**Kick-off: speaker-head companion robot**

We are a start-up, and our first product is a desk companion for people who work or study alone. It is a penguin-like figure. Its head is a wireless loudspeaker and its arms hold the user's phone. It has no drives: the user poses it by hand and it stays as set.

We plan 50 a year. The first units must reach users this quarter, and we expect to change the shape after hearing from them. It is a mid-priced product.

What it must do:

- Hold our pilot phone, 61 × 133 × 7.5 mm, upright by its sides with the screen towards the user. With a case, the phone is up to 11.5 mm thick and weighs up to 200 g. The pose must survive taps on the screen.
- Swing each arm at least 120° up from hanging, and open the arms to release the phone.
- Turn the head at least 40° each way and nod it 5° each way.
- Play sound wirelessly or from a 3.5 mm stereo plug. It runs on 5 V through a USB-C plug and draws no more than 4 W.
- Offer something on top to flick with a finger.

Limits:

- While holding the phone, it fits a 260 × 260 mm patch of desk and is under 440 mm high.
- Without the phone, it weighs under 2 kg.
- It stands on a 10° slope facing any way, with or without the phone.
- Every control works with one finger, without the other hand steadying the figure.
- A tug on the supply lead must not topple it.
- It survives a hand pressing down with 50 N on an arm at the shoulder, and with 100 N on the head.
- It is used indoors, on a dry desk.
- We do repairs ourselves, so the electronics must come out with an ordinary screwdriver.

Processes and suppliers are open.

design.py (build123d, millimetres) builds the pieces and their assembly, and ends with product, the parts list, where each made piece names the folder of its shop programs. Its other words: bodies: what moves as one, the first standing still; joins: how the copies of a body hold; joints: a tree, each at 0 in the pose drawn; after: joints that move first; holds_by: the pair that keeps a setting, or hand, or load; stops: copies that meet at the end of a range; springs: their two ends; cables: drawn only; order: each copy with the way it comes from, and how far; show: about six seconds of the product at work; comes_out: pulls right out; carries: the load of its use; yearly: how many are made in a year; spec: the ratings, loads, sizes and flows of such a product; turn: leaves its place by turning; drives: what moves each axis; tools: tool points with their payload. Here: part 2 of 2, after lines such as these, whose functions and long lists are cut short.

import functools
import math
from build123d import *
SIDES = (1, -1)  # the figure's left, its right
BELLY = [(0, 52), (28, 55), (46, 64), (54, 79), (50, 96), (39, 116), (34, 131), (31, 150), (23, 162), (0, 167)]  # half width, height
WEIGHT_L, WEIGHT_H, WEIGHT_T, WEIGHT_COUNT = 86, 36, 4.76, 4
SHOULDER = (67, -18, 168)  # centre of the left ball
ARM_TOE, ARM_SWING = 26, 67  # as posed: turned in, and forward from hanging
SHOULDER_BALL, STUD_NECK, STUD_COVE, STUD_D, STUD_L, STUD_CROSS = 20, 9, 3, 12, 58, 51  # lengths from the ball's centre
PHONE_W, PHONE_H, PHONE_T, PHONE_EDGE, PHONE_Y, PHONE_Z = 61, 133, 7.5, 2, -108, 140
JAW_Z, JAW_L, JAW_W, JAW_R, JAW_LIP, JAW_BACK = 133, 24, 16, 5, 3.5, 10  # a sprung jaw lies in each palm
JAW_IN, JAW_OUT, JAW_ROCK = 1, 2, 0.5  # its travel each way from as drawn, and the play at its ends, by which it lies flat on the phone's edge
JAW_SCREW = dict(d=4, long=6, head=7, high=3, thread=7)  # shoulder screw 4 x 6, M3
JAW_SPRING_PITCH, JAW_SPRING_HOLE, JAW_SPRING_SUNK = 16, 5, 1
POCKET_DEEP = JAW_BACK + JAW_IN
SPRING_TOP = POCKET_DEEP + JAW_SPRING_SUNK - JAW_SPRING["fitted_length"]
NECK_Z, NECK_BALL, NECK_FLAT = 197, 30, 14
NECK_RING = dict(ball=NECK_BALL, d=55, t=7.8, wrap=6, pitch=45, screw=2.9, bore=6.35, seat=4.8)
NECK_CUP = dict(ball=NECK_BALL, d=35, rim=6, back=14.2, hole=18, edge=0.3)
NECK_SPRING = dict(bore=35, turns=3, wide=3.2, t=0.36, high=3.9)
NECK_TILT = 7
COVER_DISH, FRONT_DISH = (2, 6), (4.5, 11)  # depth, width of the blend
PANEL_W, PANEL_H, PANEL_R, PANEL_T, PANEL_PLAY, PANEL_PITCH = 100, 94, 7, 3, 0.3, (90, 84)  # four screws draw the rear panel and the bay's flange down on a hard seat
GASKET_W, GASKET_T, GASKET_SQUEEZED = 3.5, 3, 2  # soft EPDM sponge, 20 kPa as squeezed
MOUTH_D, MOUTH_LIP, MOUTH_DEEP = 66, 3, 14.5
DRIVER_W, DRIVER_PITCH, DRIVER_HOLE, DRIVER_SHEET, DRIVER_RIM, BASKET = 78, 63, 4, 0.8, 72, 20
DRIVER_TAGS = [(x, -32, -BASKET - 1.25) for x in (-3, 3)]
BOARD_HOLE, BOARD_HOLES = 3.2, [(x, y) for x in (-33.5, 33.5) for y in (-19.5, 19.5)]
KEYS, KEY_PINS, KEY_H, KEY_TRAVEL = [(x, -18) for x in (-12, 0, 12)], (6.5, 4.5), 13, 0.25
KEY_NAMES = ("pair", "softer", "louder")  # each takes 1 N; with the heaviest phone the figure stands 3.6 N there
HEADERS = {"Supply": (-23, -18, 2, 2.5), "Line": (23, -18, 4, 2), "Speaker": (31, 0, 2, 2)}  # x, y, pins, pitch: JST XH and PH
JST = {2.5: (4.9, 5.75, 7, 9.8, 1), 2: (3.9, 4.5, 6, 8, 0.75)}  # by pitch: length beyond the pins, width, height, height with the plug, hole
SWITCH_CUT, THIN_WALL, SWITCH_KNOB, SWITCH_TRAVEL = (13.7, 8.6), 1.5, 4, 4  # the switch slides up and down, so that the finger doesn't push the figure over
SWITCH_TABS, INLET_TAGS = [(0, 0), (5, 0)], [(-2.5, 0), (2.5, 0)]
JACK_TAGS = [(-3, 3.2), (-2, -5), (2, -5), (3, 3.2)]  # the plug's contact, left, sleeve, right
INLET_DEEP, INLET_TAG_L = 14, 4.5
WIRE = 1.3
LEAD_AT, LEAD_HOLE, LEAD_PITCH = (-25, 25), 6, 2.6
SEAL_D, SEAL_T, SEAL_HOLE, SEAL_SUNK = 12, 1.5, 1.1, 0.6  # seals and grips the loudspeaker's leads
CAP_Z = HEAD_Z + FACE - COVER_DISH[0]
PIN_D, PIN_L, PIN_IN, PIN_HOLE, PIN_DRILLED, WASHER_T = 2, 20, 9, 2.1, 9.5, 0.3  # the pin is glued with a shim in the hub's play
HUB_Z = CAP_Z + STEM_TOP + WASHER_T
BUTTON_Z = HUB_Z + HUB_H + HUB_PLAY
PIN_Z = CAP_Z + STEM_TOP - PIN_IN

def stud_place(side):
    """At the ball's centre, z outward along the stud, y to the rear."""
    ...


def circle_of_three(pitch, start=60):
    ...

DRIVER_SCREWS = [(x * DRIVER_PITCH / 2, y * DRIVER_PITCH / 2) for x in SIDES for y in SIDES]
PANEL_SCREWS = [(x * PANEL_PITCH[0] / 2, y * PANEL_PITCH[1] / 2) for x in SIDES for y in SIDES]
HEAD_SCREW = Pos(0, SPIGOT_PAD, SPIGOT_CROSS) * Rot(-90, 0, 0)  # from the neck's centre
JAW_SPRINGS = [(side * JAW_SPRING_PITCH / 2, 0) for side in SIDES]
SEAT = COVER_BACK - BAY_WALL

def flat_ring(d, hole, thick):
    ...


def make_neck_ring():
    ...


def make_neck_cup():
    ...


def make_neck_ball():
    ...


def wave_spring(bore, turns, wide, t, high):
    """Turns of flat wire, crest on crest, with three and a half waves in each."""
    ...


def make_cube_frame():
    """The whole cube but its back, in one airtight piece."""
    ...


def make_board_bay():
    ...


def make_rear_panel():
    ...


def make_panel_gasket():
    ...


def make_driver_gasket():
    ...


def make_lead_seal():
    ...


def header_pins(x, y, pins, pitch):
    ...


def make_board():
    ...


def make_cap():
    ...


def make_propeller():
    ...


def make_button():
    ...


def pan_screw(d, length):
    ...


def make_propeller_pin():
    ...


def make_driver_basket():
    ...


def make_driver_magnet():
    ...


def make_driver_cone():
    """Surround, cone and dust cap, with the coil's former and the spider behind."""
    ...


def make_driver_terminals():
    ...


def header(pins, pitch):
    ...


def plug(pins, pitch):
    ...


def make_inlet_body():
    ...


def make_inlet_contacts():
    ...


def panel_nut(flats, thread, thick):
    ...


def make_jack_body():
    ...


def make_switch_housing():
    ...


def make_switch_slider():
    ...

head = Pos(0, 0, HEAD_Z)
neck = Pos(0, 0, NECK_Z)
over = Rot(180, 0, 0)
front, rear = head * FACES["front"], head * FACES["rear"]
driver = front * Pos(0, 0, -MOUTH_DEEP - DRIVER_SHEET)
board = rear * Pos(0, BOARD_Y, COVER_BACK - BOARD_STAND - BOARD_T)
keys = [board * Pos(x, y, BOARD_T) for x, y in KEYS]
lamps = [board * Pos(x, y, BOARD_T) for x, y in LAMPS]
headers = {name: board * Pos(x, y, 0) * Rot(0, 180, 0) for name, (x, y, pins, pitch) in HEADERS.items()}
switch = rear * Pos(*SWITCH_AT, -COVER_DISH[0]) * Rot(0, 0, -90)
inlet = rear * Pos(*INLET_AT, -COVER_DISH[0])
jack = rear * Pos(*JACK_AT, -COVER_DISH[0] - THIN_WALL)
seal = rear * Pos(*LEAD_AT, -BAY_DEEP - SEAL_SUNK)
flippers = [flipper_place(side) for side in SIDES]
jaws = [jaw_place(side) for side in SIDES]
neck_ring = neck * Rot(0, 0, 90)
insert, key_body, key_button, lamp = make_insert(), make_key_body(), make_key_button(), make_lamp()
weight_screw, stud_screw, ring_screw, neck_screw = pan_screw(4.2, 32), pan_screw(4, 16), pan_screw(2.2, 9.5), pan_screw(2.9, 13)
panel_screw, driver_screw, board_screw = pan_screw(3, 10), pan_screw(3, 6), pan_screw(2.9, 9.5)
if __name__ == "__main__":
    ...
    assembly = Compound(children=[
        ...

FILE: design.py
        neck * over * Pos(0, 0, NECK_CUP["back"]) * wave_spring(**NECK_SPRING),  # Neck wave spring-1
        neck * over * make_neck_cup(),  # Neck cup-1
        neck * make_neck_ball(),  # Neck ball-1
        neck_ring * make_neck_ring(),  # Neck ring-1
        *[neck_ring * Pos(p + (0, 0, NECK_RING["seat"])) * neck_screw for p in circle_of_three(NECK_RING["pitch"], 0)],  # Neck screw
        head * make_cube_frame(),  # Cube frame-1
        neck * HEAD_SCREW * pan_screw(4, 16),  # Head screw-1
        rear * Pos(0, 0, SEAT - GASKET_SQUEEZED) * make_panel_gasket(),  # Panel gasket-1
        rear * make_board_bay(),  # Board bay-1
        seal * make_lead_seal(),  # Lead seal-1
        rear * make_rear_panel(),  # Rear panel-1
        *[rear * Pos(x, y, SEAT) * insert for x, y in PANEL_SCREWS],  # Panel insert
        *[rear * Pos(x, y, -COVER_DISH[0]) * panel_screw for x, y in PANEL_SCREWS],  # Panel screw
        *[front * Pos(x, y, -MOUTH_DEEP) * over * insert for x, y in DRIVER_SCREWS],  # Driver insert
        driver * Pos(0, 0, DRIVER_SHEET) * make_driver_gasket(),  # Driver gasket-1
        driver * make_driver_basket(),  # Driver basket-1
        driver * make_driver_magnet(),  # Driver magnet-1
        driver * make_driver_cone(),  # Driver cone-1
        driver * make_driver_terminals(),  # Driver terminals-1
        *[driver * Pos(x, y, 0) * over * driver_screw for x, y in DRIVER_SCREWS],  # Driver screw
        board * make_board(),  # Amplifier board-1
        *[board * Pos(x, y, 0) * over * board_screw for x, y in BOARD_HOLES],  # Board screw
        *[place * key_body for place in keys],  # Key body
        *[place * key_button for place in keys],  # Key button
        lamps[0] * lamp,  # Blue lamp-1
        lamps[1] * lamp,  # Red lamp-1
        lamps[2] * lamp,  # Green lamp-1
        headers["Supply"] * header(*HEADERS["Supply"][2:]),  # Supply header-1
        headers["Line"] * header(*HEADERS["Line"][2:]),  # Line header-1
        headers["Speaker"] * header(*HEADERS["Speaker"][2:]),  # Speaker header-1
        headers["Supply"] * plug(*HEADERS["Supply"][2:]),  # Supply plug-1
        headers["Line"] * plug(*HEADERS["Line"][2:]),  # Line plug-1
        headers["Speaker"] * plug(*HEADERS["Speaker"][2:]),  # Speaker plug-1
        inlet * make_inlet_body(),  # DC socket-1
        inlet * make_inlet_contacts(),  # DC socket contacts-1
        inlet * Pos(0, 0, -PANEL_T) * over * panel_nut(14, 12, 4.3),  # DC socket nut-1
        jack * make_jack_body(),  # Jack socket-1
        jack * Pos(0, 0, THIN_WALL) * panel_nut(8, 6, 1.8),  # Jack socket nut-1
        switch * make_switch_housing(),  # Power switch-1
        switch * Pos(SWITCH_TRAVEL / 2, 0, 0) * make_switch_slider(),  # Power switch slider-1
        Pos(0, 0, CAP_Z) * make_cap(),  # Cap-1
        Pos(0, 0, PIN_Z) * make_propeller_pin(),  # Propeller pin-1
        Pos(0, 0, HUB_Z - WASHER_T) * flat_ring(5, 2.2, WASHER_T),  # Thrust washer-1
        Pos(0, 0, HUB_Z) * make_propeller(),  # Propeller-1
        Pos(0, 0, BUTTON_Z) * make_button(),  # Button-1
    ])


# ---- Product

RED, BLACK, BLUE, YELLOW = "#d0322a paint", "#101012 paint", "#3840b0 paint", "#ffc62e paint"
METAL = "chrome paint"  # a mirror-effect lacquer over sanded filler; it doesn't conduct, and lets the radio through


def made(name, material, finish, **more):
    return {name: {"folder": name.lower().replace(" ", "_"), "material": material, "finish": finish, **more}}


def unit(name, what, material, finish, grams, **more):
    return {name: {"bought": what, "material": material, "finish": finish, "grams": grams, **more}}


def thread(male, d, pitch, start, end):
    return {"male": male, "d": d, "pitch": pitch, "from": list(start), "to": list(end)}


def copies(name, count, first=1):
    return [f"{name}-{k}" for k in range(first, first + count)]


def pair(name, k):
    """The two copies in hand k."""
    return copies(name, 2, 2 * k - 1)


def point(place, *at):
    return list((place * Pos(*at)).position)


def way(place, sign=1):
    return list(Plane(place).z_dir * sign)


def put(names, place=Pos(0, 0, 0), sign=1, travel=30):
    """A step of assembly: the copies come in along the z axis of that place."""
    return {"put": [names] if isinstance(names, str) else names, "from": way(place, sign), "travel": travel}


def wire(colour, *stops):
    """Each stop is a place and a point in it, and the wire's direction there in the same place."""
    return {"d": WIRE, "finish": f"{colour} plastic", "through": [["head", point(place, *at), list(Vector(point(place, *along)) - place.position)] for place, at, along in stops]}


def into_plug(name, pin):
    at = header_pins(0, 0, *HEADERS[name][2:])[pin]
    return headers[name], (*at, JST[HEADERS[name][3]][3]), (0, 0, -1)


def speaker_lead(k, colour):
    """Soldered to the driver before that goes in; its contact is pushed through the seal and clicks into the plug. It has slack on both sides, so that the rear panel and the bay can be lifted out."""
    x = LEAD_PITCH * (k - 0.5)
    return wire(colour, (driver, DRIVER_TAGS[k], (0, -0.3, -1)), (head, (8 + 6 * k, -2, -35), (1, 1, 0)), (head, (35 + 2 * k, -2 - 2 * k, 0), (0, -0.2, 1)),
                (seal, (x, 0, -4), FORTH), (seal, (x, 0, SEAL_T + 1), FORTH), (rear, (-12, LEAD_AT[1] + 3 - 3 * k, -26), (1, 0, 0)), (rear, (18, 22 - 4 * k, -33), (1, -0.4, 0)), into_plug("Speaker", k))


def flipper_body(k, name):
    return [f"{name} flipper-1", f"Shoulder wave spring-{k}", f"Shoulder cup-{k}", f"Shoulder ring-{k}", *copies("Shoulder screw", 3, 3 * k - 2),
            f"Jaw insert-{k}", f"Jaw screw-{k}", *pair("Jaw spring", k)]


def flipper_steps(k, name):
    place, hand, side = flippers[k - 1], jaws[k - 1], SIDES[k - 1]
    stud_axis, ring_axis = Vector(way(stud_place(side))), Vector(way(place))
    upright = {"at": list(place.position), "axis": list(stud_axis.cross(ring_axis).normalized()), "angle": stud_axis.get_angle(ring_axis)}
    return [
        {"group": f"{name} ball", "steps": [{"put": [f"Shoulder ring-{k}"]}, put(f"Shoulder stud-{k}", place, 1, 65) | {"turn": upright}]},
        {"group": f"{name} jaw", "steps": [{"put": [f"Grip jaw-{k}"]}, put(pair("Grip pad", k), hand, -1)]},
        {"group": f"{name} arm", "steps": [
            {"put": [f"{name} flipper-1"]}, put(f"Jaw insert-{k}", hand, -1), put(pair("Jaw spring", k), hand, -1), put(f"@{name} jaw", hand, -1), put(f"Jaw screw-{k}", hand, -1),
            put(f"Shoulder wave spring-{k}", place, -1), put(f"Shoulder cup-{k}", place, -1), put(f"@{name} ball", place, -1), put(copies("Shoulder screw", 3, 3 * k - 2), place, -1)]},
        put(f"@{name} arm", stud_place(side), 1, 70), {"put": [f"Stud screw-{k}"], "from": [0, -1, 0], "travel": 80}]


DRIVER = "full-range loudspeaker 78 x 78 x 34, aluminium cone, 4 ohm, 10 W"
KEY = "push-button for boards, 6 mm square, 13 mm high, light touch 1 N, 12 V 50 mA"
INLET = "USB-C power inlet for panels, M12 neck, two tags, 5.1 k on both CC pins, 5 V 3 A"
JACK = "stereo line socket for a 3.5 mm plug, M6 neck, with a contact that the plug closes to the sleeve"
SWITCH = "miniature snap-in slide switch, on-off, 4 mm travel at 3 N, 3 A"
SERIES = {"Supply": "JST XH 2-way, 3 A", "Line": "JST PH 4-way, 2 A", "Speaker": "JST PH 2-way, 2 A"}
DRIVER_PARTS = ["Driver basket-1", "Driver magnet-1", "Driver cone-1", "Driver terminals-1"]
LAMP_NAMES = ["Blue lamp-1", "Red lamp-1", "Green lamp-1"]
HEADER_NAMES, PLUG_NAMES = ([f"{name} {part}-1" for name in HEADERS] for part in ("header", "plug"))
ARMS = ((1, "Left"), (2, "Right"))
PHONE_OUT, PHONE_DOWN = 80, PHONE_Z - PHONE_H / 2
BACK, FORTH = (0, 0, -1), (0, 0, 1)

product = {
    "name": "Speaker-head penguin",
    "yearly": 50,
    "pieces": {
        **made("Body", "PA12", RED),
        **made("Belly hatch", "PA12", RED),
        **made("Sole", "rubber", "#8c1f1a rubber"),
        **made("Counterweight", "mild steel S235", "zinc steel"),
        **made("Left flipper", "PA12", BLACK),
        **made("Right flipper", "PA12", BLACK),
        **made("Grip jaw", "PA12", "black plastic"),
        **made("Grip pad", "rubber", "black rubber"),
        **made("Jaw spring", "spring steel", "bright steel"),
        **made("Shoulder stud", "aluminium 6061-T6", "red anodised aluminium", threads=[thread(False, 4, 0.7, (0, -STUD_D / 2, -STUD_CROSS), (0, STUD_D / 2, -STUD_CROSS))]),
        **made("Shoulder cup", "acetal (POM)", "black plastic"),
        **made("Shoulder ring", "acetal (POM)", "black plastic"),
        **made("Neck ball", "aluminium 6061-T6", "black anodised aluminium"),
        **made("Neck cup", "acetal (POM)", "black plastic"),
        **made("Neck ring", "acetal (POM)", "black plastic"),
        **made("Cube frame", "PA12", METAL),
        **made("Rear panel", "PA12", METAL),
        **made("Board bay", "PA12", "black plastic"),
        **made("Panel gasket", "foam", "black foam"),
        **made("Driver gasket", "foam", "black foam"),
        **made("Lead seal", "rubber", "black rubber"),
        **made("Amplifier board", "FR4", "green"),
        **made("Cap", "PA12", BLUE),
        **made("Propeller", "PA12", YELLOW),
        **made("Button", "resin", RED),
        "Weight screw": {"bought": "TAPPING 4.2x32"},
        "Stud screw": {"bought": "ISO7045 M4x16"},  # stud, head, jaw and driver screws are bought with a locking patch on the thread
        "Shoulder screw": {"bought": "TAPPING 2.2x9.5", "finish": "blackened steel"},
        "Neck screw": {"bought": "TAPPING 2.9x13"},
        "Head screw": {"bought": "ISO7045 M4x16"},
        "Panel screw": {"bought": "ISO7045 M3x10"},
        "Driver screw": {"bought": "ISO7045 M3x6"},
        **{f"{name} insert": {"bought": "INSERT M3x6"} for name in ("Driver", "Panel", "Jaw")},
        "Board screw": {"bought": "TAPPING 2.9x9.5"},
        "Propeller pin": {"bought": "ISO2338 2x20"},
        **unit("Jaw screw", "shoulder screw 4 x 6, M3, 12.9", "alloy steel 12.9", "blackened steel", 1.7, threads=[thread(True, 3, 0.5, (0, 0, -1.5), (0, 0, -JAW_SCREW["thread"]))]),
        **unit("Thrust washer", "ptfe washer M2, 2.2 x 5 x 0.3", "PTFE", "white plastic", 0.01),
        **unit("Shoulder wave spring", "crest-to-crest wave spring for a 20 bore, 7 turns 2.4 x 0.41, free height 7, 150 N at 4.1", "spring steel", "bright steel", 2.9, flexible=True),
        **unit("Neck wave spring", "crest-to-crest wave spring for a 35 bore, 3 turns 3.2 x 0.36, free height 8.4, 70 N at 3.9", "spring steel", "bright steel", 2.6, flexible=True),
        **unit("Driver basket", DRIVER, "zinc steel", "zinc steel", 140),
        **unit("Driver magnet", DRIVER, "hard ferrite", "black ferrite", 62),
        **unit("Driver cone", DRIVER, "aluminium", "bright aluminium", 5, flexible=True),
        **unit("Driver terminals", DRIVER, "tinned brass on fibre board", "tin", 0.5),
        **unit("Key body", KEY, "pa6", "black plastic", 0.25),
        **unit("Key button", KEY, "pom", "grey plastic", 0.1),
        **{name[:-2]: {"bought": "LED 5", "finish": f"{name.split()[0].lower()} plastic"} for name in LAMP_NAMES},
        **{f"{name} {part}": {"bought": f"{part} {SERIES[name]}", "material": "pa66", "finish": "white plastic", "grams": 0.3} for name in HEADERS for part in ("header", "plug")},
        **unit("DC socket", INLET, "pa6, glass-filled", "black plastic", 2, threads=[thread(True, 12, 1, (0, 0, -INLET_DEEP), (0, 0, 0))]),
        **unit("DC socket contacts", INLET, "brass, nickel-plated", "nickel", 0.25),
        **unit("DC socket nut", INLET, "brass, nickel-plated", "nickel", 2, threads=[thread(False, 12, 1, (0, 0, 0), (0, 0, 4.3))]),
        **unit("Jack socket", JACK, "pa6, glass-filled", "black plastic", 1.2, threads=[thread(True, 6, 0.5, (0, 0, 0), (0, 0, 4.5))]),
        **unit("Jack socket nut", JACK, "brass, nickel-plated", "nickel", 0.4, threads=[thread(False, 6, 0.5, (0, 0, 0), (0, 0, 1.8))]),
        **unit("Power switch", SWITCH, "pa66", "black plastic", 1.4),
        **unit("Power switch slider", SWITCH, "pom", "black plastic", 0.3),
        **unit("Phone", "smartphone 61 x 133 x 7.5", "aluminium", "#dcdcdc plastic", 130, prop=True),
    },
    "bodies": {
        "body": ["Body-1"],
        "head": ["Neck ball-1", "Cube frame-1", "Head screw-1", "Panel gasket-1", "Board bay-1", "Lead seal-1", "Rear panel-1", *copies("Panel insert", 4), *copies("Panel screw", 4),
                 *copies("Driver insert", 4), "Driver gasket-1", *DRIVER_PARTS, *copies("Driver screw", 4), "Amplifier board-1", *copies("Board screw", 4),
                 *copies("Key body", 3), *LAMP_NAMES, *HEADER_NAMES, *PLUG_NAMES, "DC socket-1", "DC socket contacts-1", "DC socket nut-1", "Jack socket-1", "Jack socket nut-1",
                 "Power switch-1", "Cap-1", "Propeller pin-1", "Thrust washer-1", "Button-1"],
        **{f"{name.lower()} flipper": flipper_body(k, name) for k, name in ARMS},
        **{f"{name.lower()} jaw": [f"Grip jaw-{k}", *pair("Grip pad", k)] for k, name in ARMS},
        "propeller": ["Propeller-1"],
        "slider": ["Power switch slider-1"],
        **{f"{name} key": [button] for name, button in zip(KEY_NAMES, copies("Key button", 3))},
        "phone": ["Phone-1"],
    },
    "joins": [
        *[[name, "Body-1", "glue"] for name in copies("Sole", 2)],
        ["Belly hatch-1", "Body-1", "snap"],
        *[[pad_name, f"Grip jaw-{k}", "glue"] for k, name in ARMS for pad_name in pair("Grip pad", k)],
        ["Panel gasket-1", "Cube frame-1", "glue"],
        ["Lead seal-1", "Board bay-1", "glue"],
        ["Cap-1", "Cube frame-1", "glue"],
        *[[name, "Cube frame-1", "press"] for name in copies("Driver insert", 4) + copies("Panel insert", 4)],  # inserts are knurled, and melted in with a hot tip
        *[[f"Jaw insert-{k}", f"{name} flipper-1", "press"] for k, name in ARMS],
        ["Driver gasket-1", "Driver basket-1", "glue"],
        *[[name, "Amplifier board-1", "solder"] for name in copies("Key body", 3) + LAMP_NAMES + HEADER_NAMES],
        *[[plug_name, header_name, "press"] for plug_name, header_name in zip(PLUG_NAMES, HEADER_NAMES)],  # held by their own detents and contacts, and pulled by hand
        ["Power switch-1", "Rear panel-1", "snap"],
        ["Propeller pin-1", "Cap-1", "glue"],
        ["Button-1", "Propeller pin-1", "glue"],
    ],
    "joints": [
        {"name": "neck", "type": "ball", "on": "body", "moves": "head", "at": [0, 0, NECK_Z], "axis": [0, 0, 1],
         "range": {"tilt": [-NECK_TILT, NECK_TILT], "lean": [-NECK_TILT, NECK_TILT], "turn": [-180, 180]}, "holds_by": ["Neck cup-1", "Neck ball-1"]},
        # A flipper goes anywhere within about 33 degrees of its stud, and turns until it meets body or head. Twisted a little, it reaches the top of its swing with the head upright
        *[{"name": f"{name.lower()} shoulder", "type": "ball", "on": "body", "moves": f"{name.lower()} flipper", "at": list(place.position), "axis": way(place),
           "range": {"tilt": [-15, 15], "lean": sorted([0, -side * 52]), "turn": sorted([side * 79, -side * 68])},
           "after": {"phone": PHONE_OUT, f"{name.lower()} shoulder.lean": -side * 47, "neck.tilt": -side * NECK_TILT}, "holds_by": [f"Shoulder cup-{k}", f"Shoulder stud-{k}"]} for (k, name), side, place in zip(ARMS, SIDES, flippers)],
        {"name": "propeller", "type": "hinge", "on": "head", "moves": "propeller", "at": [0, 0, HUB_Z], "axis": [0, 0, 1]},
        *[{"name": f"{name.lower()} jaw", "type": "slide", "on": f"{name.lower()} flipper", "moves": f"{name.lower()} jaw", "at": list(place.position), "axis": way(place),
           "range": [-JAW_OUT, JAW_IN], "after": {"phone": PHONE_OUT}} for (k, name), place in zip(ARMS, jaws)],
        {"name": "power", "type": "slide", "on": "head", "moves": "slider", "at": list(switch.position), "axis": [0, 0, 1], "range": [0, SWITCH_TRAVEL]},
        *[{"name": name, "type": "slide", "on": "head", "moves": f"{name} key", "at": list(place.position), "axis": way(place, -1), "range": [0, KEY_TRAVEL]} for name, place in zip(KEY_NAMES, keys)],
        # The phone slides in the jaws of the two hands, not on the body: all four pads hold it, and the desk ends its way down
        {"name": "phone", "type": "slide", "on": "body", "moves": "phone", "at": [0, PHONE_Y, JAW_Z], "axis": [0, 0, 1], "range": [-PHONE_DOWN, PHONE_OUT], "comes_out": True, "holds_by": ["Grip pad-1", "Phone-1"]},
    ],
    "stops": [{"joint": f"{name.lower()} jaw", "at": at, "between": [f"Grip jaw-{k}", other]} for k, name in ARMS for at, other in ((-JAW_OUT, f"Jaw screw-{k}"), (JAW_IN, f"{name} flipper-1"))],
    "springs": [{"copy": spring, "from": [f"{name.lower()} jaw", point(place, *at, SPRING_TOP)], "to": [f"{name.lower()} flipper", point(place, *at, POCKET_DEEP + JAW_SPRING_SUNK)]}
                for (k, name), place in zip(ARMS, jaws) for spring, at in zip(pair("Jaw spring", k), JAW_SPRINGS)],
    "drives": [],  # no axis has a motor: neck and shoulders are set by hand and stay by friction, and the propeller runs free
    "tools": [{"on": f"Grip jaw-{k}", "at": list(place.position), "payload_kg": 0.12} for (k, name), place in zip(ARMS, jaws)],
    # Supply: 5 V, 2 A from a USB adapter into the DC socket, a USB-C inlet that asks for no other voltage and has no wrong way round. Its plus goes through the power switch to the supply header,
    # and on through a resettable fuse (holds 1 A, trips at 1.8 A) and a surge diode to the amplifier (5 V, 0.6 A at full level) and the regulator (3.3 V, 0.1 A for the radio).
    # The jack socket reaches the radio's line input by the line header, whose fourth wire tells the radio that a plug is in; the amplifier drives the loudspeaker by the speaker header.
    "cables": [
        wire("red", (inlet, (*INLET_TAGS[0], -INLET_DEEP - INLET_TAG_L), BACK), (rear, (-13, -30, -29), (-1, -0.2, 0)), (switch, (*SWITCH_TABS[1], -16.5), FORTH)),
        wire("red", (switch, (*SWITCH_TABS[0], -16.5), BACK), (rear, (-24.5, -17, -32), (0, 1, 0)), into_plug("Supply", 1)),
        wire("black", (inlet, (*INLET_TAGS[1], -INLET_DEEP - INLET_TAG_L), BACK), (rear, (-10, -18, -34.5), (-1.3, 1, 0)), into_plug("Supply", 0)),
        *[wire(colour, (jack, (*JACK_TAGS[k], -13.5), BACK), (rear, (20.5 + 2.5 * k, -17, -34 if k in (1, 2) else -31), (0, 1, 0)), into_plug("Line", 3 - k)) for k, colour in enumerate(("yellow", "white", "black", "red"))],
        *[speaker_lead(k, colour) for k, colour in enumerate(("red", "black"))],
    ],
    "order": [
        {"put": ["Body-1"]},
        put(copies("Sole", 2), sign=-1),
        *[{"put": [name], "path": [[0, -30, 0], [0, 0, 20], [0, -150, 0]]} for name in copies("Counterweight", WEIGHT_COUNT)],
        {"put": copies("Weight screw", 2), "from": [0, -1, 0], "travel": 170},
        put("Neck wave spring-1"), put("Neck cup-1"), put("Neck ball-1"), put("Neck ring-1"), put(copies("Neck screw", 3)),
        {"group": "board", "steps": [{"put": ["Amplifier board-1"]}, *[put([f"Key body-{k}", f"Key button-{k}"], rear) for k in (1, 2, 3)], put(LAMP_NAMES, rear), put(HEADER_NAMES, rear, -1)]},
        {"group": "rear", "steps": [
            {"put": ["Rear panel-1"]}, put(["Power switch-1", "Power switch slider-1"], rear), put(["DC socket-1", "DC socket contacts-1"], rear), put("DC socket nut-1", rear, -1),
            put("Jack socket-1", rear, -1), put("Jack socket nut-1", rear), put("@board", rear, -1), put(copies("Board screw", 4), rear, -1), put(PLUG_NAMES, rear, -1)]},
        {"group": "bay", "steps": [{"put": ["Board bay-1"]}, put("Lead seal-1", rear, travel=50)]},
        {"group": "cap", "steps": [{"put": ["Cap-1"]}, put("Propeller pin-1"), put("Thrust washer-1"), put("Propeller-1"), put("Button-1")]},
        {"group": "cube", "steps": [  # it lies on its face until the rear panel is screwed down
            {"put": ["Cube frame-1"]}, put(copies("Driver insert", 4), rear, travel=120), put(copies("Panel insert", 4), rear),
            put("Driver gasket-1", rear, travel=120), put(DRIVER_PARTS, rear, travel=120), put(copies("Driver screw", 4), rear, travel=120),
            put("Panel gasket-1", rear), put("@bay", rear, travel=50), put("@rear", rear, travel=40), put(copies("Panel screw", 4), rear), put("@cap")]},
        put("@cube"), put("Head screw-1", rear, travel=70),
        *[step for k, name in ARMS for step in flipper_steps(k, name)],
        {"put": ["Belly hatch-1"], "turn": {"at": [0, -68, BELLY[-1][1]], "axis": [-1, 0, 0], "angle": 15},  # slid up behind the hands, and swung shut about its top edge
         "path": [[0, -3, 0], [0, -1, -9], [0, -4, -7], [0, -4, -29], [0, -50, -30]]},
        put("Phone-1", travel=90),
    ],
    "show": [
        {"move": {"power": SWITCH_TRAVEL}, "seconds": 0.2},
        {"light": True, "seconds": 0.2},
        {"move": {"neck.turn": 40, "neck.tilt": 4, "propeller": 540}, "seconds": 0.8},
        {"move": {"neck.turn": -40, "neck.tilt": 0, "neck.lean": 4, "propeller": 1260}, "seconds": 1},
        {"move": {"neck.turn": 0, "neck.lean": 0, "phone": -PHONE_DOWN, "propeller": 1620}, "seconds": 0.6},
        {"move": {"left shoulder.lean": -45, "right shoulder.lean": 48, "left jaw": -JAW_OUT, "right jaw": -JAW_OUT, "propeller": 1890}, "seconds": 0.5},
        {"move": {"left shoulder.turn": ARM_SWING, "left shoulder.tilt": 5, "right shoulder.turn": 50, "propeller": 2250}, "seconds": 0.7},
        {"move": {"left shoulder.lean": -8, "left shoulder.turn": 75, "right shoulder.turn": 20, "right shoulder.tilt": -4, "propeller": 2430}, "seconds": 0.4},
        {"move": {"right shoulder.turn": 52, "propeller": 2610}, "seconds": 0.4},
        {"move": {"left shoulder.lean": -45, "right shoulder.turn": 20, "right shoulder.tilt": 0, "propeller": 2740}, "seconds": 0.4},
        {"move": {"left shoulder.turn": 0, "left shoulder.tilt": 0, "right shoulder.turn": 0, "propeller": 2830}, "seconds": 0.5},
        {"move": {"left shoulder.lean": 0, "right shoulder.lean": 0, "left jaw": 0, "right jaw": 0, "propeller": 2870}, "seconds": 0.4},
        {"move": {"phone": 0, "propeller": 2880}, "seconds": 0.4},
    ],
    "carries": [{"on": ["Neck ball-1"], "newtons": 24}],  # three times the cube's weight
    # The mass is an estimate: a cube of 790 g, and the figure with its counterweight.
    "spec": {"grams": 1700, "volts": 5, "watts": 4,
             "loads": [{"on": "Shoulder stud-1", "newtons": 50, "way": [0, 0, -1], "at": list(SHOULDER)}, {"on": "Neck ball-1", "newtons": 100, "way": [0, 0, -1], "at": [0, 0, NECK_Z]}]},  # a hand on an arm, and on the head
}
